**Kick-off: twin-station benchtop screw-driving robot**

A rental firm wants a robot it can lend to electronics assemblers for production peaks. Its units go out every few weeks. They get leant on, showered with dropped screws and moved by people who have never seen them before. We plan 300 a year, at a middle price.

**The work**
- Each machine has two stations. Each station takes a part 150 mm long, 80 mm wide and up to 60 mm high. Part and fixture weigh up to 10 kg a station.
- Every part takes M2 screws with 3.5 mm heads in two lengths, 6 and 8 mm. Both lengths must go into both parts without anyone moving them.
- Some heads sit 5 mm below the surface. Tightening torque is up to 0.3 N m.
- One screw of each length in each of two parts: 12 s, without loading.
- Screws must arrive within 0.2 mm of the taught point. A fixture taken off must go back within 0.2 mm.

**What it must accept**
- Two 24 V screw feeders, 105 mm wide and 155 mm long. The pick-up point is 6 mm behind the front face and 60 to 100 mm above the base. Nothing on the feeder stands higher.
- One 230 V socket, 500 W, and shop air at 6 bar.

**Limits**
- 800 mm wide, 1,100 mm deep and 800 mm high, with everything at the ends of its travel.
- 90 kg, without feeders.
- Indoors, 10 to 35 °C.
- Emergency stop of category 1 to IEC 60204-1. The tool must not drop when power fails.
- The rental workshop must reach the electrics with the machine standing on its bench, using hand tools.

We have our own sheet-metal, welding, machining and assembly shops. Outside suppliers cover castings, mouldings, extrusions, forgings, springs, coatings, circuit boards and motion parts.

# The design

**Two lengths into two parts**

The two screw lengths settle the layout. Each length needs its own feeder. One head takes 3.6 to 3.9 s to fetch and drive a screw, so four would take 15 s, against the 12 s allowed. I need two heads, one for each length, and each must reach both parts. Two heads on one face of a bridge would block each other. With an 82 mm head parked at x = 200, the other stops at 118, short of a table centred at 156. So I put one head on each face of a fixed beam, where they can pass, and let the two tables run under it.

A bridge moving over fixed parts is the alternative. It would drive about 25 kg of beam and heads, against 13 kg for a full table, and both heads would have to share its position.

The tool lines lie 202 mm before and behind the beam's middle. A 150 mm part must pass under both, which takes 404 + 150 = 554 mm, so the table stroke is 600. The part sits off-centre on its table, and its last point needs 295 of the 300 mm on that side. Across the machine, the part's outer edge lies at 194 mm and the heads reach 200. The feeders stand between the tables, one on each side of the beam. Their end bars slide 8 mm, to bring the pick-up point on to the tool line.

**One drive, six times**

The longest table move in the cycle is 562 mm. At 800 mm/s in 1.1 s it leaves 0.40 s for a ramp, or 2.0 m/s². That takes 13 × 2.0 = 26 N plus friction. A screw of 10 mm lead would turn at 4,800 rpm, where a stepper has little torque left. A 16-tooth HTD 5M pulley moves 80 mm a turn, so 600 rpm is enough.

A 1.2 N m closed-loop stepper gives 1.2 / 0.0127 = 94 N at that pulley. I count on half, 47 N. The belt is set to 95 N a strand, so neither strand goes slack at the peak. The shaft then carries 190 N at rest and up to 277 N at the peak, so the motor is bought with a 10 mm shaft rated for 280 N. The 3 N to spare allow only 1.5 N more a strand, closer than a belt can be set, so the shaft needs a higher rating. The encoder's 4,000 counts a turn make 0.02 mm each.

All six axes share motor, pulley, idler, belt anchor, home switch and flag. The rental workshop then stocks one set.

Each table runs on one size 15 rail with two blocks, on the side of an upright 10 mm rib. Its neck rises under the table's middle, 25 mm from the rail's middle, so 10 kg twist the blocks with only 2.5 N m. Each X axis has two size 12 rails 63 mm apart. A 35 N push at the bit acts 140 mm out from the blocks, and puts 35 × 140 / 63 = 78 N on each rail.

**A bridge that doesn't sway**

The beam is two milled 10 mm plates, tied by two ribs and 25 mm ends. The columns are only 25 mm thick, to leave width for the tables. Both heads at motor peak push 188 N sideways. Two columns 272.5 mm long, each with about 166,000 mm⁴ and held at both ends, give 13,800 N/mm, so the beam moves 0.014 mm.

I have the columns extruded in 6063. The section brings the 76 mm cable way and the screw ports along the whole length, which a cutter could not reach.

The frame is 6061 plate, milled and joined on 4 mm dowels. A welded frame would have to be machined after welding to hold the rails true. At 300 a year no piece here earns a casting pattern or a mould. Covers are 1.5 mm DC01 steel, laser cut, folded and powder coated.

**A head that follows the screw**

The Z belt drives a short slide. This pushes the tool slide through a spring with 10 mm of float, so the bit keeps its pressure while the screw goes in. The spring's rate is 2.45 N/mm: 12 mm of preload gives 29.5 N, and the full float 54 N. After weight and balance spring, I estimate 9 to 35 N on the bit with up to 5 mm of float in use, and nearly 50 N with all of it on a tall part. The tool slide hangs on one long block, which takes 35 N × 78 mm = 2.7 N m.

A belt doesn't hold a load without power. I could add a brake, but a tension spring is lighter. Its 0.205 N/mm and 8.5 N of initial tension give 13.4 N at the top and 34 N at the bottom, against an estimated 12.9 N of weight. At exactly these forces the tool rises when power fails, but springs scatter by more than the 0.5 N to spare at the top, so it may drop.

The screwdriver is bought, for 0.55 N m and 1,000 rpm, and clamped by its steel nose. Vacuum holds the screw in a stainless nozzle that slides back 8 mm on a small rail. The bit then stands 7 mm out of the tip, for sunk heads. Tip and bit change with the screw's size.

**Made to be hired out**

Each table's slot lies under a steel strip, and the saddle wraps round it. A 40 × 6 mm flat glued beneath stiffens the strip. For a 200 N hand at mid-span I get 38 N m and about 86 MPa, where the flat yields at 235.

Each fixture goes over two 5 mm pins, set in the saddle with retaining compound. Shoulder screws through the fixture would stand free for 30 mm. With 0.03 mm of play in 6.5 mm of hole they could lean 0.03 / 6.5 × 30 = 0.14 mm either way, and the part's far corner could shift 0.59 mm. So the risers stay screwed to the saddle and hold the pins upright, and two M4 screws clamp the fixture down. The nests are acetal, milled to the part, and an air cylinder clamps with about 70 N.

Head cables climb inside the columns, come out through the beam's top and run in a drag chain to each head. The screwdriver lead wears first, so it has a coupling outside the cover. Smaller chains take air and sensor leads to the tables. The long mains cables are clipped down, and no mains cable crosses a table's track.

Assembly starts with the ribs, each built on the bench with its drive. They are dowelled and screwed to the rear cross member, and the front one closes the frame. Then come the tray with the electrics, the side decks and columns, the beam, the tables and the heads. The middle deck slides in last, before the two noses close the ends. For service the rear nose comes off with seven screws and an earth nut. With the feeders unplugged, and one front screw and the deck's own earth nut undone, the middle deck slides out backwards. Supplies, drives and controls then lie open from above.

**Against the brief**

- Both lengths into both parts: met, with 5 mm of table travel and 6 mm of head travel to spare.
- Part height: met. The tip rises to z = 288 and a 60 mm part ends at 269, which leaves 11 mm under an 8 mm screw.
- 10 kg a station: met by the drives at 26 of 47 N. The load is about 65 times the rotor's inertia, so the ramps must stay gentle.
- Torque: met, 0.55 N m for 0.3. Sunk heads: met, 7 mm for 5.
- Cycle: to be tested. The moves take 7.6 s with 0.4 s for each drive. An 8 mm screw needs 20 turns, 1.2 s, which makes 9.2 s.
- Screw position: to be tested. The part has 0.1 mm of play in its nest, and the screw's head (3.6 - 3.5) / 2 = 0.05 mm in the tip. With the encoder's steps of 0.02 mm, that leaves 0.03 of the 0.2 mm for belt stretch, which has to be worked out first.
- Fixture return: met on paper. A pin of at least 5.004 mm has up to 0.078 mm of play in the fixture's 5.07 mm H7 hole. The pins lie 59 mm from the middle between them and the part's far corner 102 mm, so the corner can shift at most 0.078 × √(59² + 102²) / 59 = 0.16 mm. The M4 screws lie under the nest, which must come off first. Its 3.4 mm holes on M3 screws would let its rear lip go back (3.4 - 3) / 2 = 0.2 mm off, so the nest must be set 0.1 mm from its front stops with a feeler gauge each time. The stops themselves stay on the plate.
- Feeders: met. The bay is 110 mm wide and 146 to 162 long, for 105 × 155, and the tip works from 39 to 139 mm above its plate, for 60 to 100.
- Power: met on paper. Six axes at rated force and full speed take 6 × 1.2 A × 48 V = 346 W. With some 40 W at 24 V and 90 % efficiency that is about 430 of the 500 W. Air is regulated to 5 bar: met.
- Size: met without the guard, against 800 × 1,100 × 800 mm. The base is 600 × 960 mm. Air regulator, chain bends and hose loops bring the width to under 720 mm, and the raised cable arch stays below 715.
- Mass: about 75 kg by estimate, without the guard; to be weighed. A guard of 720 × 960 mm, 600 high, takes 2.7 m² of sheet. In 3 mm polycarbonate that is about 10 kg before frame and door, so whether 15 kg will do must still be checked.
- Stop: met by design. The axes brake at once, and the motor supply drops 0.5 s later. A full table needs about 80 mm from full speed, at 13 × 4 = 52 N. That is over the 47 N I count on but within the 94 N peak, so the distance is to be tested. Rubber buffers stand 3 mm past the tables' travel.
- Tool held without power: missed on paper, since the margin at the top is only 0.5 N before friction. Springs scatter by some 10 %, here 1.3 N, so the balance spring must be wound for 16 N at the top: less 10 %, that is still 14.4 N against the estimated 12.9 N. It then takes more off the bit, so the float spring needs as much more preload, and the life of both has to be worked out again.
- Service on the bench: met for supplies, drives and controls; missed for the mains filter, the mains inlet's wiring and the left table's motor. These lie outside the ribs, and need the machine tipped and its tray taken off. Filter and inlet must move under the rear nose, and the left table's drive must be turned round to bring its motor between the ribs; the tray's layout then has to be worked out again.
- Temperature: to be tested, with one fan in the floor. Price: not costed.
- Moving: missed. The 75 kg have no handles, and without power nothing locks tables and heads. Lifting handles and travel locks must be added.

Weak spots remain. The axes are unguarded, and a clamp cylinder passes the column at 6.5 mm. The machine needs a guard of its own, with an interlocked door wired to the safety relay, within the brief's size and the 15 kg left. Every loading opens that door, and the relay alone would cut the motor supply and lose the axes' positions each time, so the drives also need a safe torque-off input. A hand leaning on a strip bends it about 5 mm, and the saddle has 1.5 mm under it, so they rub if the table passes; the guard must keep hands off while it moves. The float and balance springs have thin fatigue margins over their full strokes, and belong on the workshop's replacement list. Covers and wipers keep off most falling screws and dust. A screw can still roll under a strip or drop into the 11 mm carriage slots in the beam's top, and liquids get in. Brushes must close these gaps, and their drag on the carriages has to be tested.

None of these changes is in the model that follows. We can't release it until the guard, safe torque-off inputs, stronger springs and motor shafts, service access, brushes, handles and travel locks are in.

design.py (build123d, millimetres) builds the pieces and their assembly, and ends with product, the parts list, where each made piece names the folder of its shop programs. Its other words: bodies: what moves as one, the first standing still; joins: how the copies of a body hold; joints: a tree, each at 0 in the pose drawn; stops: copies that meet at the end of a range; couples: gears, screws, belts and cables; springs: their two ends; cables: drawn only; order: each copy with the way it comes from, and how far; show: about six seconds of the product at work; slings: cloth or cord fast to two bodies; carries: the load of its use; yearly: how many are made in a year; spec: the ratings, loads, sizes and flows of such a product; drives: what moves each axis; tools: tool points with their payload; tolerances: datums, sizes and fits that matter, by piece. Part 1 of 4:

FILE: design.py
"""Back-to-back benchtop screw-driving robot: two tables (Y) under a bridge that carries a head (X, Z) on each face."""
import math
from collections import defaultdict
from contextlib import contextmanager

from build123d import *


# ---------------------------------------------------------------- sizes
SHEET, BEND_R = 1.5, 1.5  # all covers
EDGE_BREAK, FINGER_D = 0.3, 12  # on cut edges that a hand meets; small sheets are tumbled instead
PITCH = {3: 0.5, 4: 0.7, 5: 0.8, 6: 1.0, 8: 1.25}  # ISO coarse threads
CLEAR = {3: 3.4, 4: 4.5, 5: 5.5, 6: 6.6, 8: 9.0}  # ISO 273 medium
LOOSE = {3: 3.8, 4: 5.2}  # screw holes in covers
HEAD_ROOM = {3: 6.5, 4: 8.0, 5: 10.0, 8: 14.0}  # counterbores
SINK = {3: 4, 4: 4.5, 5: 13}  # their depths
CLINCH = {3: (4.2, 6.3, 1.5), 4: (5.4, 7.9, 2)}  # self-clinching nuts: hole, body, height
WINDOW_R = 7
DOWEL, DOWEL_L, DOWEL_DEEP, LEAD_IN = 4, 16, 10, 0.4  # ISO 2338 m6 in H7 holes

# Base
WIDTH, DEPTH = 600, 960
SKIRT_Z, DECK_Z = 35, 139
DECK_X, DECK_Y = WIDTH / 2 - SHEET - 0.5, 400  # half sizes
DECK_SEAM = (149, 150)  # under each cover strip, between the middle of the deck, which slides out, and a side
TONGUE_W, TONGUE_L, DECK_EARTHS = 16, 15, {"left deck": -262, "deck": 60, "right deck": 262}  # under the rear nose
FRAME_H = 100
FLOOR_Z = DECK_Z - SHEET - FRAME_H
TRAY_T = 2
CROSS_T, SIDE_T = 12, 25
FRAME_Y = DECK_Y - CROSS_T
CROSS_Y = DECK_Y - CROSS_T / 2
SIDE_X = 270  # inner face of a side member
SIDE_BOLTS, RIB_BOLTS, SIDE_DOWEL, RIB_DOWEL = (10, 90), (6.5, 90), 50, 75  # above the tray
SIDE_WINDOWS = ((-300, -200), (-185, -85), (-48, 48), (85, 200))
CROSS_WINDOWS = ((-262, -208), (-136, -12), (12, 102), (176, 262))
BEARER_T, BEARER_H, BEARER_BOLTS = 8, 30, (78, 92)  # under the deck, beside each table's slot
WINDOW_Z = (18, 82)
TRAY_SCREWS_SIDE, TRAY_SCREWS_CROSS, TRAY_SCREWS_RIB = (-365, -140, 140, 365), (-170, 0, 170), (-130, 130)
FOOT_X, FOOT_Y, FOOT_D = 277, 317, 28
POCKET_Y, POCKET_Z = (223, 298), (53, 114)  # supply pocket in the right side
POCKET_MID = (sum(POCKET_Y) / 2, sum(POCKET_Z) / 2)
INLET_SCREWS = [(a, b) for a in (-44, 44) for b in (-25, 25)]
MAINS_AT = (18, -5)  # in the pocket
REGULATOR_AT, REGULATOR_STUDS, AIR_AT = (40, 123), [(-28, 0), (28, 0)], (105, 85)  # on the left side, below the column
REGULATOR_PORT = (12, 28)  # above its studs, and off the side

# Noses
NOSE_L, NOSE_R = 94, 40
NOSE_H = DECK_Z - SKIRT_Z
SLOPE_FOOT, SLOPE_RUN = 26.5, 63.5
SLOPE = math.degrees(math.atan2(NOSE_H - SLOPE_FOOT, SLOPE_RUN))
NOSE_TOP_SCREWS, NOSE_SIDE_SCREWS = (-177, 0, 177), (59, 113)
NOSE_SCREW_Y = DEPTH / 2 - CROSS_Y
CONTROLS_UP = 50  # along the slope
BUTTONS_X, STOP_X = (-239, -160, 114), 195
SCREEN, SCREEN_CUT = (142, 94), (128, 80)
RECESS_X, RECESS_DEEP, RECESS_UP = (-246, -155), 12, 13
SERIAL_X, ROCKER_X, SERIAL_SCREWS = -222, -178, (-12.5, 12.5)

# Bridge
COLUMN_T, COLUMN_W, COLUMN_X = 25, 150, 286
COLUMN_BOLTS, COLUMN_DOWEL, COLUMN_GRIP, BOLT_POCKET = (-66, 66), (-7.5, 70.5), 44, (15, 8.5)
CABLE_WAY = 38  # half width of the way through side member, column and beam end
BEAM_Y, BEAM_H, BEAM_Z = 100, 95, 457.5  # half depth, height, middle
BEAM_TOP, BEAM_IN = BEAM_Z + BEAM_H / 2, BEAM_H / 2 - SHEET
BEAM_X = COLUMN_X - COLUMN_T / 2
COLUMN_H = BEAM_Z - BEAM_IN - DECK_Z
SLOT_Y = (74.5, 85.5)  # the carriage's slot in the beam's top and bottom
BEAM_BOLTS = (-39, 39)
BEAM_RIBS, BEAM_RIB_SCREWS = (-110, 110), (-20, 20)  # they tie both plates against the heads' twist
FACE_SCREW_X, FACE_SCREWS = 293, (-22, 22)
CAP_SCREWS = [(a, b) for a in (-90, 90) for b in (-28, 28)]
TOP_SCREWS, UNDER_SCREWS = (-54, 54), (-190, 12, 190)
GUIDE_SCREWS = (-150, 0, 150)

# Belt drive, the same on all six axes: x along the belt, z from the motor's face
PLATE_T, CARRIAGE_W, CARRIAGE_T = 10, 36, 8
CARRIAGE_MID, CARRIAGE_FACE = CARRIAGE_W + CARRIAGE_T / 2, CARRIAGE_W + CARRIAGE_T
MOTOR_S, MOTOR_L, MOTOR_HOLES, MOTOR_PILOT = 56.4, 76, 47.14, 38.1  # NEMA 23
SHAFT_D, SHAFT_L, SHAFT_FLAT, HUB_D = 10, 30, 4.5, 18  # the shaft runs under the belt's whole width
MOTOR_TORQUE = 1.2  # N m, holding; half of it is counted on in motion
MOTOR_WAY = (-13, 17)  # an X or Y motor comes out downward through this slot, with its pulley on
# HTD 5M, set to 95 N a strand, so that none goes slack at the peak of 94 N. The shaft carries 190 N at rest, and 277 N at the peak at a stroke's end
BELT_PITCH, BELT_W, BELT_MID, TEETH = 5, 15, 21, 16
PITCH_R = TEETH * BELT_PITCH / (2 * math.pi)
LAND_R, BACK_R = PITCH_R - 0.57, PITCH_R + 1.17
FLANGE_D, WHEEL_W = 28, 20
ANCHOR_L, ANCHOR_SCREWS = 30, [(-6, 4.5), (6, 4.5)]
KEEPER_T, KEEPER_SCREWS = 2.5, [(-11, 32), (11, 32)]
HEEL_R, GROOVE_W, GROOVE_DEEP = BACK_R - 0.2, 2.8, 1.8  # the keeper squeezes the belt's back, and its teeth wedge and bottom in the grooves
IDLER_BEARINGS, TENSION_L, TENSION_V, TENSION_T, TAKE_UP = (14, 22), 16, (-6, 10), 6, 3
JACK_AT, JACK_SEAT = (5, TENSION_T / 2), 22  # the screw that draws the tension block toward the plate's end
SWITCH_SCREWS, FLAG_SCREWS = [(8, -3.5), (8, 3.5)], [(-4, 9.5), (4, 9.5)]
FLAG_L, FLAG_FOOT, BUFFER_H = 16, 14, 15
Y_BUFFER_D, Y_BUFFER_STUD = 25, 6  # it stops a fully loaded table from full speed
# Rails: width, height, hole pitch, screw, counterbore depth; blocks: top, gap, width, length, holes along and across, thread depth
RAILS = {9: (9, 6.5, 20, 3, 3.5), 12: (12, 8, 25, 3, 4.5), 15: (15, 15, 60, 4, 5.3)}
BLOCKS = {9: (10, 2, 20, 39.9, 16, 15, 3), 12: (13, 3, 27, 45.4, 20, 20, 3.5), 15: (28, 4.3, 34, 61.4, 26, 26, 5)}
RAIL_SEAT, RAIL_PLAY = PLATE_T - 1, 0.5  # each rail lies in a shallow groove, against one of its edges
RISER_S, RISER_H, RISER_SINK = 26, CARRIAGE_W - RAIL_SEAT - BLOCKS[12][0], 5

# Y axes
TABLE_X, Y_TRAVEL, Y_POSE = 156, 600, (290, -195)  # work 150 long passes under both heads
Y_PULLEY, Y_BELT_Z, Y_RAIL_V, Y_RAIL_L, Y_BLOCKS, Y_SWITCH_V = 355, 76, 40, 740, (-31.5, 31.5), -22
TABLE_LOAD = 10  # kg
NECK_T, NECK_KEY = 10, 1  # it is let into the saddle
NECK_W = RAIL_SEAT + BLOCKS[15][0] + NECK_T / 2
RIB_NOTCHES = ((-270, -200), (-60, 60))  # low-voltage cables pass under the carriage
STRIP_W, STRIP_Y, STRIP_H, STRIP_LIP = 65, 386, 19.5, 7.5
STRIP_SCREWS, STRIP_BLOCK, STRIP_BLOCK_SCREWS = [(-13.5, 8), (13.5, 8)], (52, 12, 16), (2, 21)
STRIP_BLOCK_Y = STRIP_Y - SHEET - STRIP_BLOCK[1] / 2
STIFFENER = (40, 744, 6)  # between the strip's lips, so that it bears a leaning hand
SADDLE_W, SADDLE_L, SADDLE_Z, SADDLE_H, SADDLE_FLOOR = 83, 100, 141, 21, 8.5
NECK_SCREWS = (-35, 0, 35)
TABLE_SCREW_X, TABLE_RISERS = 37.5, (-45, 45)
FITTED_PINS, TABLE_SCREWS = ([(s * e * TABLE_SCREW_X, y) for e, y in zip((-1, 1), TABLE_RISERS)] for s in (1, -1))
FITTED_D, FITTED_DEEP, FITTED_POSITION = 5, 10, 0.02  # two pins locate each fixture on its saddle
FITTED_L, FITTED_SEAT, FITTED_HOLE = 45, 9, 5.07  # they are set in the saddle with retaining compound; the fixture's holes are wider
TABLE_RISER_Y, TABLE_RISER_SCREWS, TABLE_RISER_SINK = (-14, 5), [(-36.5, -9), (36.5, -9)], 18  # the risers stay on the saddle

# Fixtures, as on the right table; the left is its mirror image
FIXTURE_Z, FIXTURE_T, FIXTURE_X, FIXTURE_Y = 200, 8, 54, (-69, 107)
TABLE_RISER_H = FIXTURE_Z - FIXTURE_T - SADDLE_Z - SADDLE_H
FIXTURE_SLOTS, FIXTURE_SLOT = [(48, -35), (48, 92)], (22, 5)
NEST_X, NEST_Y, NEST_T, WORK_L = 42, (-57, 100), 9, 150  # the nest is cut to the work, with 0.1 of play between stops and lip
NEST_SCREWS, NEST_GROOVES = [(22, -46), (-30, -46), (26, 86), (-30, 86)], (-17, 10)
PART_SENSOR_AT = (-17, -24)
STOP_BLOCK, STOP_SCREWS = (27, 11, 15), [(-8, 0), (8, 0)]
STOPS = [(x, NEST_Y[0] - 5.6, 0) for x in (-21.5, 21.5)] + [(-NEST_X - 5.6, y, 90) for y in (-28, 23, 74)]
CYLINDER_AT, CYLINDER, CYLINDER_SCREWS, CLAMP_STROKE = (59, 12), (52, 40, 17), [(27, -17), (27, 17)], 10
YOKE_T, PAD_T, PAD_LUG, PAD_LUGS, SENSOR_SCREW = 9, 7.5, (6, 2.5), [(-18.5, 12.5), (18.5, 12.5)], [(-6, 0)]
RODS, JAW_SCREWS, CYLINDER_PORTS = [(-10, 8.5), (10, 8.5)], [(-11, 8.5), (11, 8.5)], (20, 44)

# Bays between the tables, each for a screw feeder
BAY_W, BAY_L, BAY_Y, BAY_LIFT, BAY_T = 136, 190, 131, 6, 4
BAR_W, BAR_H = 13, 18
BAY_SCREWS = [(a * (BAY_W - BAR_W) / 2, b) for a in (-1, 1) for b in (-70, 70)]
LEDGE_SCREWS, LEDGE_T, LEDGE_L, LEDGE_SLOT = [(-36, -8), (36, -8)], 4, 16, 8  # the end bars slide: they set the feeder on the tool line, and grip it
BAY_END_Y = BAY_L / 2 - 12

# X axes
X_TRAVEL, X_POSE = 400, (-122.5, -42.5)  # each head as seen from its own side
X_MOTOR_Y, X_PULLEY, X_RAILS, X_RAIL_L, X_FLAG = 40, 242.5, (-31.5, 31.5), 460, -47.5
X_LEAD_HOLE, PLATE_DOWEL = (8 - BEAM_X, 23.5), -12
SPACER_V, SPACER_X, SPACER_SCREWS, SPACER_DOWEL, SPACER_HOLD = (-57.5, 57.5), (-39, 26), (-33, 20), -8, 6

# Heads, the rear one turned half round: x across, y up from the cover's lower edge, z forward from the back plate's rear face
HEAD_Y, HEAD_Z = 102, 377
SPACER_T = HEAD_Y - X_MOTOR_Y - CARRIAGE_FACE
HEAD_W, HEAD_H, HEAD_FRONT, HEAD_R = 82, 227, 80, 12
HOOD_BACK, HOOD_LOW = -88, 154
BACK_X = HEAD_W / 2 - SHEET - 0.1
VENTS, VENT_PITCH, VENT_L, VENT_AT = 7, 7.4, 56, (186, -44)
COVER_SCREWS, LID_SLOT_X, LID_SLOT_W, LID_SLOT_TOP = (8, 81, 153), -15, 18, 209  # the slot is open below, so the cover lifts off its cables
HANGER_SCREWS = [(206, -79), (206, -63)]
Z_UP, Z_DOWN, FLOAT, RETREAT = 59, 41, 10, 8  # strokes; the driver plate clears the cover with Z on its buffer and the float pushed in
Z_BELT_X, Z_PULLEYS, Z_ANCHOR, Z_SWITCH_X, Z_FLAG_Y = 9, (15, 195), 100, 31, 95
Z_RAIL_X, Z_RAIL_L, Z_BLOCKS = -24, 208, (67, 124)
Z_BUFFER_Y, Z_STOP_T, Z_STOP_SCREWS = 213.5, 3, [(-17, 5), (25, 5)]
SLIDE_X, SLIDE_LOW, DRIVE_LOW = 28, -63, 75
BALANCE_D, BALANCE_GAP, BALANCE_Y, BALANCE_W = 12, 1, (-35, 213), 41
BALANCE_X = HEAD_W / 2 - SHEET - BALANCE_GAP - BALANCE_D / 2
BALANCE_WAY = BALANCE_X - BALANCE_D / 2 - BALANCE_GAP  # slide, drive plate and lugs end here, beside the spring
HOOK_POST_D, HOOK_GROOVE, HOOK_HEAD = 6, (4, 1.6), (8, 2.5)  # the spring's anchors; diameter and width of groove and head
Z_FLAG_DROP = 1.5  # the flag stands on a pad and its switch in a pocket, so that the flag passes behind the spring
POST_W, POST_L, LUG_W, LUG_H, LUG_DEEP, LUG_SINK, LUG_SCREWS = 9, 40, 28, 10, 16, 3, [(-9, 5), (9, 5)]
POST_X, SEAT_LOW = BALANCE_WAY - LUG_W / 2, DRIVE_LOW - POST_L
TOOL_W, TOOL_PLATE_X, TOOL_PLATE_T, TOOL_FRONT, NOSE_D = 100, 30, 6, 124, 26
TOOL_PLATE_SCREWS = [(-18, CARRIAGE_MID), (18, CARRIAGE_MID)]
CLAMP_T, CLAMP_SCREWS, PINCH_W, PINCH_SEAT = 8, [(-23, 106), (23, 106)], 117.5, 12
PINCH_ROOM = 6.4  # counterbore for the head of an ISO 4762 M3
NOZZLE_RAIL_Y, NOZZLE_RAIL_L, NOZZLE_BLOCK_Y = -29, 60, -32
NOZZLE_BACK, NOZZLE_T, NOZZLE_POST_W, ARM_T, SHOULDER_H = 65, 6.5, 79, 7, 4
ARM_LOW, ARM_FRONT = SLIDE_LOW - TOOL_PLATE_T - POST_L, TOOL_W + 12
NOZZLE_L, TIP_L, PORT_DOWN, PORT_FLAT, PORT_THREAD = 23, 16, 10, 6.5, 5
NOZZLE_SEAT, CHUCK_ROOM, TIP_THREAD, TIP_FLATS, TIP_FLATS_L = 14, (11, 7), 8, 8, 14
BUSH = (4, 8, 8)  # oil-soaked bronze: it guides the bit, and seals the vacuum
# For M2 screws with a head of 3.5, which sits in the tip's mouth and shuts its throat; tip and bit are changed with the screw's size.
# The bit's point stands 0.5 in the screw's recess, and comes 7 out of the tip
TIP_BORE, TIP_THROAT, TIP_SEAT, TIP_LAND, BIT_L = 3.6, 2.9, 1.5, 1, 70
NOZZLE_OUTLINE = [(8, -NOZZLE_L), (8, 0), (6.98, 0), (6.98, 8.5), (6.48, 9)]  # radius, height
TIP_OUTLINE = [(2.7, -TIP_L), (2.7, -12), (4.5, -8), (4.5, 0), (3.1, 0), (3.1, 2), (4, 2), (4, 5.2), (3.2, 6)]
COLLAR_OUTLINE, SPACER_OUTLINE, SLEEVE_BORE = [(7, 0), (7, 3), (4, 3), (4, 4)], [(4, 0), (4, 3)], 5.1
SPRINGS = {"Float spring": (1.4, 13.5, 9, 42, POST_L - LUG_H), "Nozzle spring": (0.5, 6.6, 12, 46, POST_L - ARM_T),
           "Balance spring": (1.3, BALANCE_D, 116, 159, BALANCE_Y[1] - BALANCE_Y[0] - HOOK_POST_D)}
BALANCE_TENSION = 8.5  # N, wound into its coils

# Drag chains: height, width, bend radius, link pitch, both straight runs together for each of the two, place of the fixed end, moving end from its carriage
X_CHAIN, Y_CHAIN = (20, 34, 35, 20, (460, 500), 183, -72), (15, 18, 19, 16, (448, 448), 105, -25)
X_CHAIN_Y, Y_CHAIN_X, CHAIN_END_L, CHAIN_SCREW, CHAIN_HOLES = -31, 64, 25, 19, {X_CHAIN: 10, Y_CHAIN: 8}
TOP_HOLE_AT, TOP_HOLE, DECK_HOLE_Y, DECK_HOLE = (232, -24), (26, 28), 150, (20, 16)

# Electrics and air on the tray: middle, and length across, along and up
DRIVES_X, DRIVES_Y, DRIVE = [-131 + 32 * k for k in range(8)], -128, (26, 104, 66)
UNITS = {"Motion controller": ((-80, -290), (110, 130, 26)), "Safety relay": ((20, 115), (45, 76, 56)), "Contactor": ((80, 125), (45, 58, 57)),
         "Mains filter": ((205, 205), (40, 60, 30))}
AIR_UNITS = {"Dump valve": ((-200, 425), (26, 60, 30)), "Valve block": ((-75, 436), (64, 80, 30))}  # they lie across, under the rear nose
FILTER_Y, RELAY_Y, CONTACTOR_Y, CONTROLLER_Y, EJECTOR_Y = 24, 30, 22, 57, 22  # terminals and ports, to either side of a unit's middle
EJECTORS, EJECTOR = [(30, 420), (125, 420)], (18, 64, 34)
UNIT_FOOT = 2.5
SUPPLIES = {"Motor supply": ((-85, 200), (115, 215, 30)), "Logic supply": ((35, 250), (97, 129, 30))}
SUPPLY_SCREWS = {"Motor supply": ((50, 150), 4, 4), "Logic supply": ((77, 105), 3, 2)}  # holes, thread, how deep a screw may enter
FAN_AT, FAN_HOLES, INTAKE_AT = (-85, 350), 50, (-235, -250)
# Earth studs in the tray, one for each wire: place, and the angle at which the wire leaves
EARTH_STUD, TRAY_EARTHS = 4, {"mains": (200, 330, -90), "filter": (245, 194, 90), "inlet plate": (240, 330, -90), "frame": (180, 330, 90),
                              "left deck": (-245, 455, 0), "deck": (60, 440, 0), "right deck": (262, 435, 180),
                              "front nose": (-262, -415, -90), "rear nose": (180, 420, 90),
                              "motor supply": (-68, 50, 90), "logic supply": (23, 172, 0)}
INLET_EARTH, FRAME_EARTH, FRONT_EARTH, REAR_EARTH = (5, 24), (230, 9), (-200, 33), (-230, 15)
CLAMP_SPAN, CLIP_SPAN, CLIP_H, CLIP_T, CLIP_EAR = 96, 14, 9, 1.5, 5.5  # screwed cable holders
MAINS_Z, SIDE_CLIPS_Y, RIB_CLIPS_Y = 112, (-320, -192, -66, 66), (-330, -230, -45, 50)  # the mains cables' clips on the frame
FEEDER_X, FEEDER_Y, FEEDER_Z, BRACKET_SCREWS = 78, 13, 134.5, [(-22, 49), (22, 49)]  # the feeders' sockets, under holes in the deck
BOARD_AT, BOARD, BOARD_LIFT, BOARD_T = (45, -290), (100, 150), 8, 1.6
BOARD_HOLES = [(x, y) for x in (-45, 45) for y in (-70, 0, 70)]
# Sockets on the I/O board
INPUTS = ["Y1 home", "Y2 home", "X1 home", "X2 home", "Z1 home", "Z2 home", "part 1", "part 2", "vacuum 1", "vacuum 2", "reset", "start 1", "start 2",
          "feeder 1", "feeder 2"]
SOCKETS = {**{name: (-30 + 15 * (k % 5), 60 - 26 * (k // 5)) for k, name in enumerate(INPUTS)}, "relay": (-18, -35), "dump": (-3, -35),
           "controller": (-18, -22), "valves": (28, -12), "supply": (-28, -62), "fan": (-10, -62), "logic out": (5, -62), "screen": (22, -62)}

# ---------------------------------------------------------------- features
CUT = Mode.SUBTRACT
LOW, HIGH = (Align.CENTER, Align.CENTER, Align.MIN), (Align.CENTER, Align.CENTER, Align.MAX)
WAYS = {"+x": (1, 0, 0), "-x": (-1, 0, 0), "+y": (0, 1, 0), "-y": (0, -1, 0), "+z": (0, 0, 1), "-z": (0, 0, -1)}
ORIGIN, HALF_TURN = [(0, 0)], Rot(0, 0, 180)


def on(side, level, points=ORIGIN):
    """Places on the face that looks toward side; a point gives the other two coordinates."""
    k = "xyz".index(side[1])
    return [Plane((*p[:k], level, *p[k:]), z_dir=WAYS[side]).location for p in points]


def grid(along, across, at=(0, 0)):
    return [(at[0] + a * along / 2, at[1] + b * across / 2) for a in (-1, 1) for b in (-1, 1)]


def moved(place, points):
    return [tuple((place * Pos(*p)).position)[:2] for p in points]


def block(x, y, z, mode=Mode.ADD):
    """A box between pairs of coordinates; one number reaches that far to both sides."""
    spans = [sorted(s) if isinstance(s, tuple) else (-s, s) for s in (x, y, z)]
    with Locations(tuple((a + b) / 2 for a, b in spans)):
        Box(*(b - a for a, b in spans), mode=mode)


def rod(d, z0, z1, mode=Mode.ADD):
    with Locations((0, 0, z0)):
        Cylinder(d / 2, z1 - z0, align=LOW, mode=mode)


def boss(places, d, height):
    with Locations(*places):
        Cylinder(d / 2, height, align=LOW)


def drill(places, d, depth):
    with Locations(*places):
        Cylinder(d / 2, depth, align=HIGH, mode=CUT)


def tap(places, m, depth):
    """A blind thread, with its tapping drill three pitches deeper."""
    drill(places, m, depth)
    drill(places, round(m - PITCH[m] + 0.01, 1), depth + 3 * PITCH[m])


def sink(places, m, through, depth):
    """A clearance hole, counterbored for a cap screw."""
    drill(places, CLEAR[m], through)
    drill(places, HEAD_ROOM[m], depth)


def ream(places, d=DOWEL, depth=DOWEL_DEEP, beyond=0):
    """An H7 hole with its lead-in; the drill may go beyond the reamer."""
    drill(places, d, depth)
    if beyond:
        drill(places, d - 0.2, depth + beyond)
    with Locations(*places):
        Cone(d / 2, d / 2 + LEAD_IN, LEAD_IN, align=HIGH, mode=CUT)


def outline(corners, plane=Plane.XY):
    """A closed sketch; a third number rounds its corner."""
    turn = sum(a[0] * b[1] - a[1] * b[0] for a, b in zip(corners, [*corners[1:], corners[0]]))
    with BuildSketch() as shape:
        Polygon(*[c[:2] for c in corners[::1 if turn > 0 else -1]], align=None)
        for c in corners:
            if len(c) > 2 and c[2]:
                fillet(shape.vertices().sort_by_distance((*c[:2], 0))[0], c[2])
    return plane * shape.sketch


def panel(x, y, r=0, plane=Plane.XY):
    (x0, x1), (y0, y1) = [s if isinstance(s, tuple) else (-s, s) for s in (x, y)]
    return outline([(x0, y0, r), (x1, y0, r), (x1, y1, r), (x0, y1, r)], plane)


def folded(line, plane=Plane.XY, r=BEND_R):
    """The section of a bent sheet that lies to the left of the line."""
    points = [Vector(p) for p in line]
    runs = [(b - a).normalized() for a, b in zip(points, points[1:])]
    near, far = [], []
    for p, a, b in zip(points, [runs[0], *runs], [*runs, runs[-1]]):
        q, turn = p + Vector(-a.Y - b.Y, a.X + b.X) * (SHEET / (1 + a.dot(b))), a.cross(b).Z
        radii = (0, 0) if abs(turn) < 1e-9 else (r + SHEET, r) if turn > 0 else (r, r + SHEET)
        near.append((p.X, p.Y, radii[0]))
        far.append((q.X, q.Y, radii[1]))
    return outline(near + far[::-1], plane)


def break_edges(part, size, thickness=SHEET, where=lambda middle: True):
    """Chamfers a sheet's cut rim, its windows and the round holes that take a finger; size 0 leaves it as the laser cuts it."""
    if not size:
        return
    normals = defaultdict(list)
    for face in part.faces():
        for edge in face.edges():
            small_hole = edge.is_closed and edge.length < math.pi * FINGER_D
            if not small_hole and abs(edge.length - thickness) > 0.01 and where(edge @ 0.5):
                normals[edge].append(face.normal_at(edge @ 0.5))
    chamfer([edge for edge, sides in normals.items() if sides[0].dot(sides[-1]) < 0.9], size)


def turned(profile):
    """The half section under a profile of (radius, height)."""
    return outline([(0, profile[0][1]), *profile, (0, profile[-1][1])], Plane.XZ)


def hexagon(flats, z0, z1, mode=Mode.ADD):
    corners = [(flats / math.sqrt(3) * math.cos(k * math.pi / 3), flats / math.sqrt(3) * math.sin(k * math.pi / 3)) for k in range(6)]
    extrude(outline(corners, Plane.XY.offset(z0)), z1 - z0, mode=mode)


def rail_holes(size, length):
    pitch = RAILS[size][2]
    count = int((length - 10) // pitch) + 1
    return [((k - (count - 1) / 2) * pitch, 0) for k in range(count)]


def block_holes(size):
    return grid(*BLOCKS[size][4:6])


def chain_holes(chain):
    return [(CHAIN_SCREW, s * CHAIN_HOLES[chain] / 2) for s in (-1, 1)]


def drive_seats(drive, half, switch):
    """Motor seat, idler slot with the pockets of tension block and jack screw, and the home switch's threads, in a drive's plate."""
    drill(on("+z", PLATE_T, moved(drive, [(half, 0)])), MOTOR_PILOT + 0.1, PLATE_T)  # NEMA 23 pilot
    drill(on("+z", PLATE_T, moved(drive, grid(MOTOR_HOLES, MOTOR_HOLES, (half, 0)))), 4, PLATE_T)
    drill(on("+z", PLATE_T, moved(switch, SWITCH_SCREWS)), 3, PLATE_T)
    idler = Plane(drive * Pos(-half, 0))
    extrude(panel(2.5 + TAKE_UP, 2.6, 2.5, idler), PLATE_T, mode=CUT)
    extrude(panel(TENSION_L / 2 + TAKE_UP, (TENSION_V[0] - 0.2, TENSION_V[1] + 0.2), 3, idler), TENSION_T, mode=CUT)
    extrude(panel((-2 * JACK_SEAT, -JACK_SEAT), (JACK_AT[0] - 6.5, JACK_AT[0] + 6.5), 3, idler), TENSION_T, mode=CUT)
    drill([idler.location * p for p in on("-x", -JACK_SEAT, [JACK_AT])], CLEAR[3], JACK_SEAT - TENSION_L / 2)


def rail_seat(place, size, length, datum, run_out=4):
    """A rail's groove and threads; datum is the side of the edge that it lies against."""
    edges = sorted((datum * RAILS[size][0] / 2, -datum * (RAILS[size][0] / 2 + RAIL_PLAY)))
    extrude(panel(length / 2 + run_out, tuple(edges), 3, Plane(place).offset(RAIL_SEAT)), PLATE_T, mode=CUT)
    drill(on("+z", RAIL_SEAT, moved(place, rail_holes(size, length))), RAILS[size][3], RAIL_SEAT)


# Where the parts of each drive lie on its plate
UPWARD = Rot(0, 0, 90)
Y_SWITCH, Y_FLAG = Pos(Y_TRAVEL / 2, Y_SWITCH_V), Pos(0, Y_SWITCH_V)
X_SWITCH, X_FLAG_AT = Pos(X_FLAG - X_TRAVEL / 2, X_RAILS[1]) * HALF_TURN, Pos(X_FLAG, X_RAILS[1]) * HALF_TURN
Z_HALF = (Z_PULLEYS[1] - Z_PULLEYS[0]) / 2
Z_DRIVE, Z_RAIL = Pos(Z_BELT_X, Z_PULLEYS[0] + Z_HALF) * UPWARD, Pos(Z_RAIL_X, Z_RAIL_L / 2) * UPWARD
Z_SWITCH, Z_FLAG = Pos(Z_SWITCH_X, Z_FLAG_Y + Z_UP) * UPWARD * HALF_TURN, Pos(Z_SWITCH_X, Z_FLAG_Y) * UPWARD
Z_JACK = [(Z_BELT_X - JACK_AT[0], JACK_AT[1])]
NOZZLE_RAIL = Pos(0, NOZZLE_RAIL_Y) * UPWARD
NOZZLE_SCREWS = moved(Pos(0, NOZZLE_BLOCK_Y) * UPWARD, block_holes(9))
RIBS_X = [s * TABLE_X - NECK_W + PLATE_T / 2 for s in (-1, 1)]
BEARERS_X = [s * TABLE_X + NECK_T / 2 + 3 + BEARER_T / 2 for s in (-1, 1)]
Y_BUFFERS = [(s * TABLE_X - 1, Y_BELT_Z - FLOOR_Z) for s in (-1, 1)]
SIDE_MID = SIDE_X + SIDE_T / 2
TRAY_SCREWS = ([(s * SIDE_MID, y) for s in (-1, 1) for y in TRAY_SCREWS_SIDE] + [(x, s * CROSS_Y) for s in (-1, 1) for x in TRAY_SCREWS_CROSS]
               + [(x, y) for x in RIBS_X for y in TRAY_SCREWS_RIB])
FRAME_DOWELS = ([(s * SIDE_MID, SIDE_DOWEL) for s in (-1, 1)] + [(x, RIB_DOWEL) for x in RIBS_X] + [(x, sum(BEARER_BOLTS) / 2) for x in BEARERS_X])
RIB_BACK = RIBS_X[1] - PLATE_T / 2
DECK_EARTH_Y = DECK_Y + TONGUE_L - 7
SLOPE_PLANE = Plane(Pos(0, 0, SLOPE_FOOT) * Rot(SLOPE, 0, 0))  # the nose panel's underside


def unit_holes(size):
    return [(0, s * (size[1] / 2 + 5)) for s in (-1, 1)]


def holder_holes(span):
    """A clip has one screw, a clamp two."""
    return [(0, s * (span / 2 + CLIP_EAR)) for s in ((-1,) if span == CLIP_SPAN else (-1, 1))]


def supply_holes(name, at=(0, 0)):
    return grid(*SUPPLY_SCREWS[name][0], at)


# What is screwed to the tray. Clamps and clips keep the low-voltage cables down where the Y carriages pass; no mains cable crosses a track
DRIVE_ROW = dict(zip(("Y1", "X2", "Z2", "S2", "S1", "Z1", "X1", "Y2"), DRIVES_X))
TRAY_UNITS = ([(name, Pos(*at), size) for name, (at, size) in UNITS.items()] + [(name, Pos(*at) * UPWARD, size) for name, (at, size) in AIR_UNITS.items()]
              + [("Ejector", Pos(*at) * UPWARD, EJECTOR) for at in EJECTORS]
              + [("Driver power unit" if axis[0] == "S" else "Stepper drive", Pos(x, DRIVES_Y), DRIVE) for axis, x in DRIVE_ROW.items()])
CLAMP_Y, LEADS_Y, HOME_LEAD_X, HOME_CLIPS_Y, MAINS_Y, MAINS_CLIPS_X = -8, -217, 16, (-130, 80, 220), -416, (-60, 50, 160)
TRAY_CLAMPS = [Pos(s * TABLE_X, CLAMP_Y) for s in (-1, 1)]
TRAY_CLIPS = ([Pos(s * TABLE_X, LEADS_Y) for s in (-1, 1)] + [Pos(x, MAINS_Y) for x in MAINS_CLIPS_X]
              + [Pos(x + HOME_LEAD_X, y) * UPWARD for x in RIBS_X for y in HOME_CLIPS_Y])

# Self-clinching nuts in the sheets
TRAY_NUTS = ([p for _, place, size in TRAY_UNITS for p in moved(place, unit_holes(size))]
             + [p for places, span in ((TRAY_CLAMPS, CLAMP_SPAN), (TRAY_CLIPS, CLIP_SPAN)) for place in places for p in moved(place, holder_holes(span))])
CLIP_SCREW_Z = MAINS_Z + holder_holes(CLIP_SPAN)[0][1]
DECK_NUTS = [p for s in (-1, 1) for p in moved(Pos(s * (TABLE_X + Y_CHAIN_X), Y_CHAIN[5]) * UPWARD, chain_holes(Y_CHAIN))]
BEAM_NUTS = [(x, 0) for x in GUIDE_SCREWS] + [p for turn in (Pos(), HALF_TURN) for p in moved(turn * Pos(X_CHAIN[5], X_CHAIN_Y), chain_holes(X_CHAIN))]


# ---------------------------------------------------------------- base
def make_side_member():
    mid = SIDE_T / 2
    with BuildPart() as part:
        block((0, SIDE_T), FRAME_Y, (0, FRAME_H))
        for span in SIDE_WINDOWS:
            extrude(panel(span, WINDOW_Z, WINDOW_R, Plane.YZ), SIDE_T, mode=CUT)
        extrude(panel(POCKET_Y, tuple(z - FLOOR_Z for z in POCKET_Z), WINDOW_R, Plane.YZ), SIDE_T, mode=CUT)
        block((0, 19), CABLE_WAY, (WINDOW_Z[1], FRAME_H), CUT)
        motor = Plane(Pos(0, -Y_PULLEY, Y_BELT_Z - FLOOR_Z) * Plane.YZ.location)
        extrude(panel((-45, 30), (-FRAME_H, 30), WINDOW_R, motor), 6.5, mode=CUT)  # room for the left Y motor, and its way out
        for d, depth in ((CLEAR[8], FRAME_H), BOLT_POCKET):
            drill(on("-z", 0, [(COLUMN_X - SIDE_X, y) for y in COLUMN_BOLTS]), d, depth)
        tap(on("-z", 0, [(FOOT_X - SIDE_X, s * FOOT_Y) for s in (-1, 1)]), 8, 22)
        tap(on("-z", 0, [(mid, y) for y in TRAY_SCREWS_SIDE]), 4, 10)
        for side, s in (("+y", 1), ("-y", -1)):
            tap(on(side, s * FRAME_Y, [(mid, z) for z in SIDE_BOLTS]), 6, 15)
            ream(on(side, s * FRAME_Y, [(mid, SIDE_DOWEL)]))
        tap(on("-x", 0, moved(Pos(POCKET_MID[0], POCKET_MID[1] - FLOOR_Z), INLET_SCREWS)), 3, 6)
        tap(on("-x", 0, [(y, CLIP_SCREW_Z - FLOOR_Z) for y in SIDE_CLIPS_Y]), 3, 6)
        ream(on("+z", FRAME_H, moved(Pos(COLUMN_X - SIDE_X, 0), [COLUMN_DOWEL])))
    return part.part


def make_cross_member():
    end, face = DECK_X - SHEET, CROSS_T / 2
    with BuildPart() as part:
        extrude(outline([(-end, 0), (end, 0), (end, FRAME_H, 3), (-end, FRAME_H, 3)], Plane.XZ), face, both=True)
        for span in CROSS_WINDOWS:
            extrude(panel(span, WINDOW_Z, WINDOW_R, Plane.XZ), face, both=True, mode=CUT)
        drill(on("+y", face, [(s * SIDE_MID, z) for s in (-1, 1) for z in SIDE_BOLTS]), CLEAR[6], CROSS_T)
        drill(on("+y", face, [(x, z) for x in RIBS_X for z in RIB_BOLTS]), CLEAR[5], CROSS_T)
        drill(on("+y", face, [(x, z) for x in BEARERS_X for z in BEARER_BOLTS]), CLEAR[4], CROSS_T)
        drill(on("+y", face, Y_BUFFERS), Y_BUFFER_STUD, CROSS_T)
        drill(on("+y", face, [FRAME_EARTH]), 4, CROSS_T)
        drill(on("+y", face, [(x - PLATE_T / 2 + JACK_AT[1], Y_BELT_Z - FLOOR_Z + JACK_AT[0]) for x in RIBS_X]), CLEAR[6], CROSS_T)  # to the jack screws
        for x, _ in BAY_SCREWS[::2]:  # the bays' screws pass as the deck slides
            extrude(panel((x - 7.5, x + 7.5), (FRAME_H - 7, FRAME_H + 10), WINDOW_R, Plane.XZ), face, both=True, mode=CUT)
        for side, s in (("+y", 1), ("-y", -1)):
            ream(on(side, s * face, FRAME_DOWELS), depth=CROSS_T)
        tap(on("+z", FRAME_H, [(x, 0) for x in NOSE_TOP_SCREWS]), 4, 9)
        tap(on("-z", 0, [(x, 0) for x in TRAY_SCREWS_CROSS]), 4, 10)
        for side, s in (("+x", 1), ("-x", -1)):
            tap(on(side, s * end, [(0, z - FLOOR_Z) for z in NOSE_SIDE_SCREWS]), 4, 9)
    return part.part


def make_deck_bearer():
    with BuildPart() as part:
        block(BEARER_T / 2, FRAME_Y, (FRAME_H - BEARER_H, FRAME_H))
        for side, s in (("+y", 1), ("-y", -1)):
            tap(on(side, s * FRAME_Y, [(0, z) for z in BEARER_BOLTS]), 4, 10)
            ream(on(side, s * FRAME_Y, [(0, sum(BEARER_BOLTS) / 2)]))
    return part.part


def make_y_rib():
    low = FLOOR_Z - Y_BELT_Z
    with BuildPart() as part:
        block(FRAME_Y, (low, low + FRAME_H), (0, PLATE_T))
        for span in RIB_NOTCHES:
            extrude(panel(span, (low - 15, low + 15), WINDOW_R), PLATE_T, mode=CUT)
        drive_seats(Pos(), Y_PULLEY, Y_SWITCH)
        block(tuple(Y_PULLEY + u for u in MOTOR_WAY), (low, 0), (0, PLATE_T), CUT)
        rail_seat(Pos(0, Y_RAIL_V), 15, Y_RAIL_L, -1)
        for side, s in (("+x", 1), ("-x", -1)):
            tap(on(side, s * FRAME_Y, [(low + z, PLATE_T / 2) for z in RIB_BOLTS]), 5, 10)
            ream(on(side, s * FRAME_Y, [(low + RIB_DOWEL, PLATE_T / 2)]))
        tap(on("-z", 0, [(y, CLIP_SCREW_Z - Y_BELT_Z) for y in RIB_CLIPS_Y] + BRACKET_SCREWS), 3, 5.5)
        tap(on("-y", low, [(y, PLATE_T / 2) for y in TRAY_SCREWS_RIB]), 4, 10)
    return part.part


def make_tray(edge_break=EDGE_BREAK):
    with BuildPart() as part:
        with BuildSketch():
            RectangleRounded(WIDTH - 8, DEPTH - 6, NOSE_R - 3)
            with Locations((sum(RECESS_X) / 2, -DEPTH / 2)):
                Rectangle(RECESS_X[1] - RECESS_X[0] + 6, 2 * RECESS_DEEP + 6, mode=CUT)
            with Locations(FAN_AT), GridLocations(7, 0, 6, 1):
                SlotOverall(42, 4.5, rotation=90, mode=CUT)
            with Locations(INTAKE_AT), GridLocations(0, 9, 1, 12):
                SlotOverall(50, 4.5, mode=CUT)
        extrude(amount=TRAY_T)
        drill(on("+z", TRAY_T, TRAY_SCREWS), LOOSE[4], TRAY_T)
        drill(on("+z", TRAY_T, grid(2 * FOOT_X, 2 * FOOT_Y)), CLEAR[8], TRAY_T)
        drill(on("+z", TRAY_T, [(s * COLUMN_X, y) for s in (-1, 1) for y in COLUMN_BOLTS]), BOLT_POCKET[0], TRAY_T)
        for name, (at, _) in SUPPLIES.items():
            drill(on("+z", TRAY_T, supply_holes(name, at)), LOOSE[SUPPLY_SCREWS[name][1]], TRAY_T)
        drill(on("+z", TRAY_T, TRAY_NUTS + moved(Pos(*BOARD_AT), BOARD_HOLES)), CLINCH[3][0], TRAY_T)
        drill(on("+z", TRAY_T, grid(FAN_HOLES, FAN_HOLES, FAN_AT)), CLINCH[4][0], TRAY_T)
        drill(on("+z", TRAY_T, [at[:2] for at in TRAY_EARTHS.values()]), EARTH_STUD, TRAY_T)
        break_edges(part, edge_break, TRAY_T)
    return part.part


def earth_tongue(wire):
    x = DECK_EARTHS[wire]
    extrude(panel((x - TONGUE_W / 2, x + TONGUE_W / 2), (CROSS_Y, DECK_Y + TONGUE_L), 3), -SHEET)
    drill(on("+z", 0, [(x, DECK_EARTH_Y)]), EARTH_STUD, SHEET)


def make_deck(edge_break=EDGE_BREAK):
    """The middle, with the bays. With the rear nose off it slides out backward, and leaves the electrics open from above."""
    with BuildPart() as part:
        extrude(panel(DECK_SEAM[0], DECK_Y, 3), -SHEET)
        earth_tongue("deck")
        drill(on("+z", 0, [(0, s * CROSS_Y) for s in (-1, 1)]), LOOSE[4], SHEET)
        for s in (-1, 1):
            drill(on("+z", 0, moved(Pos(0, s * BAY_Y), BAY_SCREWS)), CLEAR[4], SHEET)
            drill(on("+z", 0, [(FEEDER_X, s * FEEDER_Y)]), 14, SHEET)  # a feeder's plug
        break_edges(part, edge_break)
    return part.part


def deck_side(s):
    """The deck beside a table's slot, folded down over the frame."""
    line = [(s * DECK_X, SKIRT_Z - DECK_Z), (s * DECK_X, 0), (s * DECK_SEAM[1], 0)]
    extrude(folded(line[::s], Plane.XZ), DECK_Y, both=True)
    earth_tongue("right deck" if s > 0 else "left deck")
    slot = tuple(sorted((0, s * (TABLE_X + NECK_T / 2 + 2))))
    extrude(panel(slot, (Y_TRAVEL + SADDLE_L) / 2 + 13, 2), -SHEET, mode=CUT)
    extrude(panel(6, CABLE_WAY, 2, Plane((s * (COLUMN_X - 2), 0, 0))), -SHEET, mode=CUT)
    extrude(panel(DECK_HOLE[0] / 2, DECK_HOLE[1] / 2, 4, Plane((s * (TABLE_X + Y_CHAIN_X), DECK_HOLE_Y, 0))), -SHEET, mode=CUT)
    drill(on("+x" if s > 0 else "-x", s * DECK_X, [(e * CROSS_Y, z - DECK_Z) for e in (-1, 1) for z in NOSE_SIDE_SCREWS]), LOOSE[4], SHEET)
    drill(on("+z", 0, [(s * NOSE_TOP_SCREWS[-1], e * CROSS_Y) for e in (-1, 1)]), LOOSE[4], SHEET)
    drill(on("+z", 0, [(s * COLUMN_X, y) for y in COLUMN_BOLTS]), CLEAR[8], SHEET)  # the column's seat is left bare on both sides
    drill(on("+z", 0, [(s * (COLUMN_X + COLUMN_DOWEL[0]), s * COLUMN_DOWEL[1])]), CLEAR[5], SHEET)
    drill(on("+z", 0, [(s * (TABLE_X + x), e * STRIP_BLOCK_Y) for e in (-1, 1) for x in STRIP_BLOCK_SCREWS]), LOOSE[4], SHEET)
    drill(on("+z", 0, [p for p in DECK_NUTS if s * p[0] > 0]), CLINCH[3][0], SHEET)


def make_right_deck(edge_break=EDGE_BREAK):
    with BuildPart() as part:
        deck_side(1)
        extrude(panel(POCKET_Y, tuple(z - DECK_Z for z in POCKET_Z), 2, Plane.YZ.offset(DECK_X)), -SHEET, mode=CUT)
        break_edges(part, edge_break)
    return part.part


def make_left_deck(edge_break=EDGE_BREAK):
    with BuildPart() as part:
        deck_side(-1)
        hole = Plane(Pos(-DECK_X, AIR_AT[0], AIR_AT[1] - DECK_Z) * Plane.YZ.location)
        extrude(panel(DECK_HOLE[0] / 2, DECK_HOLE[1] / 2, 4, hole), SHEET, mode=CUT)
        drill(on("-x", -DECK_X, moved(Pos(REGULATOR_AT[0], REGULATOR_AT[1] - DECK_Z), REGULATOR_STUDS)), EARTH_STUD, SHEET)
        break_edges(part, edge_break)
    return part.part


def make_socket_bracket():
    with BuildPart() as part:
        low = Y_BELT_Z + BRACKET_SCREWS[0][1] - FEEDER_Z
        extrude(folded([(0, low - 5), (0, 0), (FEEDER_X - RIB_BACK - 10, 0)], Plane.XZ), 28, both=True)
        drill(on("+x", 0, [(y, low) for y, _ in BRACKET_SCREWS]), CLEAR[3], SHEET)
        drill(on("+z", 0, [(FEEDER_X - RIB_BACK, s * FEEDER_Y) for s in (-1, 1)]), 12.2, SHEET)
    return part.part


def make_nose_panel(controls, edge_break):
    rise = NOSE_R / math.cos(math.radians(SLOPE))
    with BuildPart() as part:
        extrude(folded([(0, SLOPE_FOOT), (SLOPE_RUN, NOSE_H), (NOSE_L, NOSE_H)], Plane.YZ), WIDTH / 2, both=True)
        with BuildSketch(SLOPE_PLANE):  # the corners follow the skirt's curve
            with GridLocations(WIDTH, 0, 2, 1):
                Rectangle(2 * NOSE_R, 2 * rise)
            with Locations((0, rise)), GridLocations(WIDTH - 2 * NOSE_R, 0, 2, 1):
                Ellipse(NOSE_R, rise, mode=CUT)
            if controls:
                with Locations((0, CONTROLS_UP)):
                    RectangleRounded(*SCREEN_CUT, 1)
                with Locations(*[(x, CONTROLS_UP) for x in BUTTONS_X]):
                    Circle(19.2 / 2)
                with Locations((STOP_X, CONTROLS_UP)):
                    Circle(22.3 / 2)  # IEC 60947-5-1
        extrude(amount=2 * SHEET, both=True, mode=CUT)
        drill(on("+z", NOSE_H + SHEET, [(x, NOSE_SCREW_Y) for x in NOSE_TOP_SCREWS]), LOOSE[4], SHEET)
        # Its underside's edges lie in the weld and on the deck
        break_edges(part, edge_break, where=lambda p: max(SLOPE_PLANE.to_local_coords(p).Z, p.Z - NOSE_H) > SHEET / 2)
    return part.part


def make_front_panel(edge_break=EDGE_BREAK):
    return make_nose_panel(True, edge_break)


def make_rear_panel(edge_break=EDGE_BREAK):
    return make_nose_panel(False, edge_break)


def make_skirt(span, edge_break, earthed=False):
    """The band under a nose panel, between two places across the machine."""
    with BuildPart() as form:
        extrude(outline([(-WIDTH / 2, 0, NOSE_R), (WIDTH / 2, 0, NOSE_R), (WIDTH / 2, NOSE_L), (-WIDTH / 2, NOSE_L)]), NOSE_H)
        side = [(-SLOPE_RUN * SLOPE_FOOT / (NOSE_H - SLOPE_FOOT), 0), (NOSE_L, 0), (NOSE_L, NOSE_H), (SLOPE_RUN, NOSE_H, 2 * BEND_R)]
        extrude(outline(side, Plane.YZ), WIDTH, both=True, mode=Mode.INTERSECT)
    with BuildPart() as part:
        for wall in form.faces():
            if abs(wall.normal_at().Z) < 0.01 and wall.normal_at().Y < 0.5:
                thicken(wall, -SHEET)
        block(span, DEPTH, DEPTH, Mode.INTERSECT)
        drill(on("+x", WIDTH, [(NOSE_SCREW_Y, z - SKIRT_Z) for z in NOSE_SIDE_SCREWS]), LOOSE[4], 2 * WIDTH)
        if earthed:
            drill(on("-y", 0, [REAR_EARTH]), EARTH_STUD, SHEET)
        break_edges(part, edge_break, where=lambda p: p.Z < 0.1 or p.Y > NOSE_L - 0.1)  # the other edges are welded
    return part.part


def make_left_skirt(edge_break=EDGE_BREAK):
    return make_skirt((-WIDTH, RECESS_X[0]), edge_break)


def make_right_skirt(edge_break=EDGE_BREAK):
    return make_skirt((RECESS_X[1], WIDTH), edge_break)


def make_rear_skirt(edge_break=EDGE_BREAK):
    return make_skirt((-WIDTH, WIDTH), edge_break, True)


def make_switch_recess():
    left, right = RECESS_X
    with BuildPart() as part:
        extrude(folded([(left, SHEET), (left, RECESS_DEEP), (right, RECESS_DEEP), (right, SHEET)]), 28)
        block((left + 4, right - 4), (RECESS_DEEP, RECESS_DEEP + SHEET), (28, 40))
        with BuildSketch(Plane.XZ.offset(-RECESS_DEEP)):
            with Locations((ROCKER_X, RECESS_UP)):
                Rectangle(19.2, 13)
            with Locations((SERIAL_X, RECESS_UP)):
                RectangleRounded(20, 11.6, 2)  # D-sub shell E, IEC 60807: its body is 19.3 x 10.7
                SlotCenterToCenter(SERIAL_SCREWS[1] - SERIAL_SCREWS[0], CLEAR[3])
        extrude(amount=-SHEET, mode=CUT)
        drill(on("-y", RECESS_DEEP, [FRONT_EARTH]), EARTH_STUD, SHEET)
    return part.part


def make_inlet_plate():
    with BuildPart() as part:
        with BuildSketch():
            RectangleRounded(100, 72, 3)
            with Locations(MAINS_AT):
                RectangleRounded(27.5, 32, 1, mode=CUT)  # IEC 60320 C14 with fuse
        extrude(amount=-SHEET)
        drill(on("+z", 0, INLET_SCREWS), LOOSE[3], SHEET)
        drill(on("+z", 0, [INLET_EARTH]), EARTH_STUD, SHEET)
    return part.part

def make_cover_strip(edge_break=EDGE_BREAK):
    edge, neck, root = STRIP_W / 2, STRIP_BLOCK[0] / 2, STRIP_Y - SHEET - BEND_R - 1
    with BuildPart() as part:
        extrude(folded([(edge, STRIP_H - STRIP_LIP), (edge, STRIP_H), (-edge, STRIP_H), (-edge, STRIP_H - STRIP_LIP)], Plane.XZ), root, both=True)
        extrude(folded([(STRIP_Y, 1), (STRIP_Y, STRIP_H), (-STRIP_Y, STRIP_H), (-STRIP_Y, 1)], Plane.YZ), neck, both=True)
        for side, s in (("+y", 1), ("-y", -1)):
            block(edge, (s * STRIP_Y, s * (STRIP_Y - SHEET)), (STRIP_H - STRIP_LIP, STRIP_H - 3.5))  # ears close the lips' ends
            drill(on(side, s * STRIP_Y, STRIP_SCREWS), LOOSE[4], SHEET)
        break_edges(part, edge_break)
    return part.part


def make_strip_stiffener():
    with BuildPart() as part:
        Box(*STIFFENER, align=HIGH)
    return part.part


def make_strip_block():
    with BuildPart() as part:
        Box(*STRIP_BLOCK, align=LOW)
        block((-STRIP_BLOCK[0], DECK_SEAM[1] - TABLE_X + 1), STRIP_BLOCK[1], (0, 1), CUT)  # the middle of the deck slides under it
        drill(on("+y", STRIP_BLOCK[1] / 2, STRIP_SCREWS), 4, STRIP_BLOCK[1])
        tap(on("-z", 0, [(x, 0) for x in STRIP_BLOCK_SCREWS]), 4, 8)
    return part.part


def make_bay_plate():
    with BuildPart() as part:
        with BuildSketch():
            RectangleRounded(BAY_W + 4, BAY_L + 10, 16)
        extrude(amount=BAY_T)
        drill(on("+z", BAY_T, BAY_SCREWS), CLEAR[4], BAY_T)
        for turn in (Pos(), HALF_TURN):
            drill(on("+z", BAY_T, moved(turn * Pos(0, -BAY_END_Y), LEDGE_SCREWS)), 4, BAY_T)
    return part.part


def make_bay_side():
    with BuildPart() as part:
        Box(BAR_W, BAY_L - 4, BAR_H, align=LOW)
        chamfer(part.edges().filter_by(Axis.X).group_by(Axis.Z)[-1], 6)
        tap(on("-z", 0, [(0, y) for _, y in BAY_SCREWS[:2]]), 4, 10)
    return part.part


def make_bay_end(notches):
    half = BAY_W / 2 - BAR_W - 0.2
    with BuildPart() as part:
        extrude(outline([(-LEDGE_L, 0), (6, 0), (6, BAR_H), (0, BAR_H), (0, LEDGE_T), (-LEDGE_L, LEDGE_T)], Plane.YZ), half, both=True)
        for span in notches:
            block(span, 10, (BAR_H - 7, BAR_H), CUT)
        with BuildSketch():
            with Locations(*LEDGE_SCREWS):
                SlotCenterToCenter(LEDGE_SLOT, CLEAR[4], rotation=90)
        extrude(amount=LEDGE_T, mode=CUT)
    return part.part


def make_bay_outer_end():
    return make_bay_end([(-16, -7), (11, 20)])


def make_bay_inner_end():
    return make_bay_end([(-32, 0)])


# ---------------------------------------------------------------- tables
def make_y_carriage():
    wing, neck, top = FRAME_Y - BUFFER_H - Y_TRAVEL / 2 - 3, SADDLE_L / 2, SADDLE_Z + NECK_KEY - Y_BELT_Z
    low, face, shoulder = Y_SWITCH_V - 1, NECK_W + NECK_T / 2, Y_RAIL_V - BLOCKS[15][2] / 2
    with BuildPart() as part:
        corners = [(wing, low, 3), (wing, 14, 3), (neck, 14, WINDOW_R), (neck, top)]
        extrude(outline(corners + [(-x, *rest) for x, *rest in corners[::-1]], Plane.XY.offset(CARRIAGE_W)), face - CARRIAGE_W)
        block(wing, (shoulder, top), (CARRIAGE_W, face - NECK_T), CUT)
        for u in Y_BLOCKS:
            sink(on("+z", face, moved(Pos(u, Y_RAIL_V), block_holes(15))), 4, NECK_T, SINK[4])
        drill(on("+z", face, ANCHOR_SCREWS), CLEAR[4], face)
        tap(on("-z", CARRIAGE_W, moved(Y_FLAG, FLAG_SCREWS)), 3, 6)
        tap(on("+y", top, [(u, NECK_W) for u in NECK_SCREWS]), 4, 10)
    return part.part


def make_saddle():
    with BuildPart() as part:
        Box(SADDLE_W, SADDLE_L, SADDLE_H, align=LOW)
        block(STRIP_W / 2 + 1, SADDLE_L, (SADDLE_FLOOR, SADDLE_H), CUT)
        sink(on("+z", SADDLE_FLOOR, [(0, y) for y in NECK_SCREWS]), 4, SADDLE_FLOOR, SINK[4])
        block(NECK_T / 2 + 0.03, SADDLE_L, (0, NECK_KEY), CUT)
        tap(on("+z", SADDLE_H, TABLE_SCREWS), 4, 9)
        ream(on("+z", SADDLE_H, FITTED_PINS), FITTED_D, FITTED_DEEP)
        for turn in (Pos(), HALF_TURN):
            tap(on("+z", SADDLE_H, moved(turn * Pos(0, TABLE_RISERS[1]), TABLE_RISER_SCREWS)), 3, 9)
    return part.part


def make_table_riser():
    """It holds one of the fixture's pins upright; the front one is turned half round."""
    with BuildPart() as part:
        block(SADDLE_W / 2, TABLE_RISER_Y, (0, TABLE_RISER_H))
        drill(on("+z", TABLE_RISER_H, [(-TABLE_SCREW_X, 0)]), CLEAR[5], TABLE_RISER_H)
        ream(on("-z", 0, [(TABLE_SCREW_X, 0)]), FITTED_D, TABLE_RISER_H)
        sink(on("+z", TABLE_RISER_H, TABLE_RISER_SCREWS), 3, TABLE_RISER_H, TABLE_RISER_SINK)
    return part.part


def make_fixture_plate(s):
    (front, rear), ear = FIXTURE_Y, CYLINDER_AT[0] + 32

    def handed(points):
        return [(s * x, *rest) for x, *rest in points]

    with BuildPart() as part:
        extrude(outline(handed([(-FIXTURE_X, front, 2), (FIXTURE_X, front, 2), (FIXTURE_X, -14, WINDOW_R), (ear, -14, 3), (ear, 34, 3),
                                (FIXTURE_X, 34, WINDOW_R), (FIXTURE_X, rear, 2), (-FIXTURE_X, rear, 2)])), -FIXTURE_T)
        with BuildSketch():
            with Locations(*handed(FIXTURE_SLOTS)):
                SlotOverall(*FIXTURE_SLOT, rotation=90)
        extrude(amount=-FIXTURE_T, mode=CUT)
        sink(on("+z", 0, TABLE_SCREWS), 4, FIXTURE_T, SINK[4])
        ream(on("-z", -FIXTURE_T, FITTED_PINS), FITTED_HOLE, FIXTURE_T)
        drill(on("+z", 0, handed(p for x, y, angle in STOPS for p in moved(Pos(x, y) * Rot(0, 0, angle), STOP_SCREWS))), CLEAR[3], FIXTURE_T)
        drill(on("+z", 0, handed(NEST_SCREWS + moved(Pos(*PART_SENSOR_AT), SENSOR_SCREW) + moved(Pos(*CYLINDER_AT), CYLINDER_SCREWS))), 3, FIXTURE_T)
        drill(on("+z", 0, handed(moved(Pos(Y_CHAIN_X, Y_CHAIN[6]) * UPWARD, chain_holes(Y_CHAIN)))), 3, FIXTURE_T)
        drill(on("+z", 0, handed(moved(Pos(*PART_SENSOR_AT), [(6, 0)]))), 5.5, FIXTURE_T)  # the part sensor's lead
    return part.part


def make_right_fixture_plate():
    return make_fixture_plate(1)


def make_left_fixture_plate():
    return make_fixture_plate(-1)


def make_right_nest():
    with BuildPart() as part:
        extrude(panel(NEST_X, NEST_Y, 3), NEST_T)
        extrude(panel((-36, 18), (NEST_Y[0] + WORK_L, NEST_Y[1]), 2), NEST_T + 8)
        extrude(panel((28, 60), (CYLINDER_AT[1] - 25, CYLINDER_AT[1] + 25), 3.5), NEST_T, mode=CUT)  # the jaw's way
        with BuildSketch(Plane.XY.offset(NEST_T)):
            with Locations(*[(x, 51) for x in NEST_GROOVES]):
                SlotOverall(64, 5, rotation=90)
        extrude(amount=-2, mode=CUT)
        with BuildSketch():  # the part sensor's pocket
            with Locations(PART_SENSOR_AT):
                RectangleRounded(26, 11, 3.5)
                RectangleRounded(9, 26, 3.5)
        extrude(amount=NEST_T, mode=CUT)
        sink(on("+z", NEST_T, NEST_SCREWS), 3, NEST_T, SINK[3])
    return part.part


def make_left_nest():
    return mirror(make_right_nest(), Plane.YZ)


def make_nest_stop():
    with BuildPart() as part:
        with BuildSketch():
            RectangleRounded(*STOP_BLOCK[:2], 2)
        extrude(amount=STOP_BLOCK[2])
        tap(on("-z", 0, STOP_SCREWS), 3, 9)
    return part.part
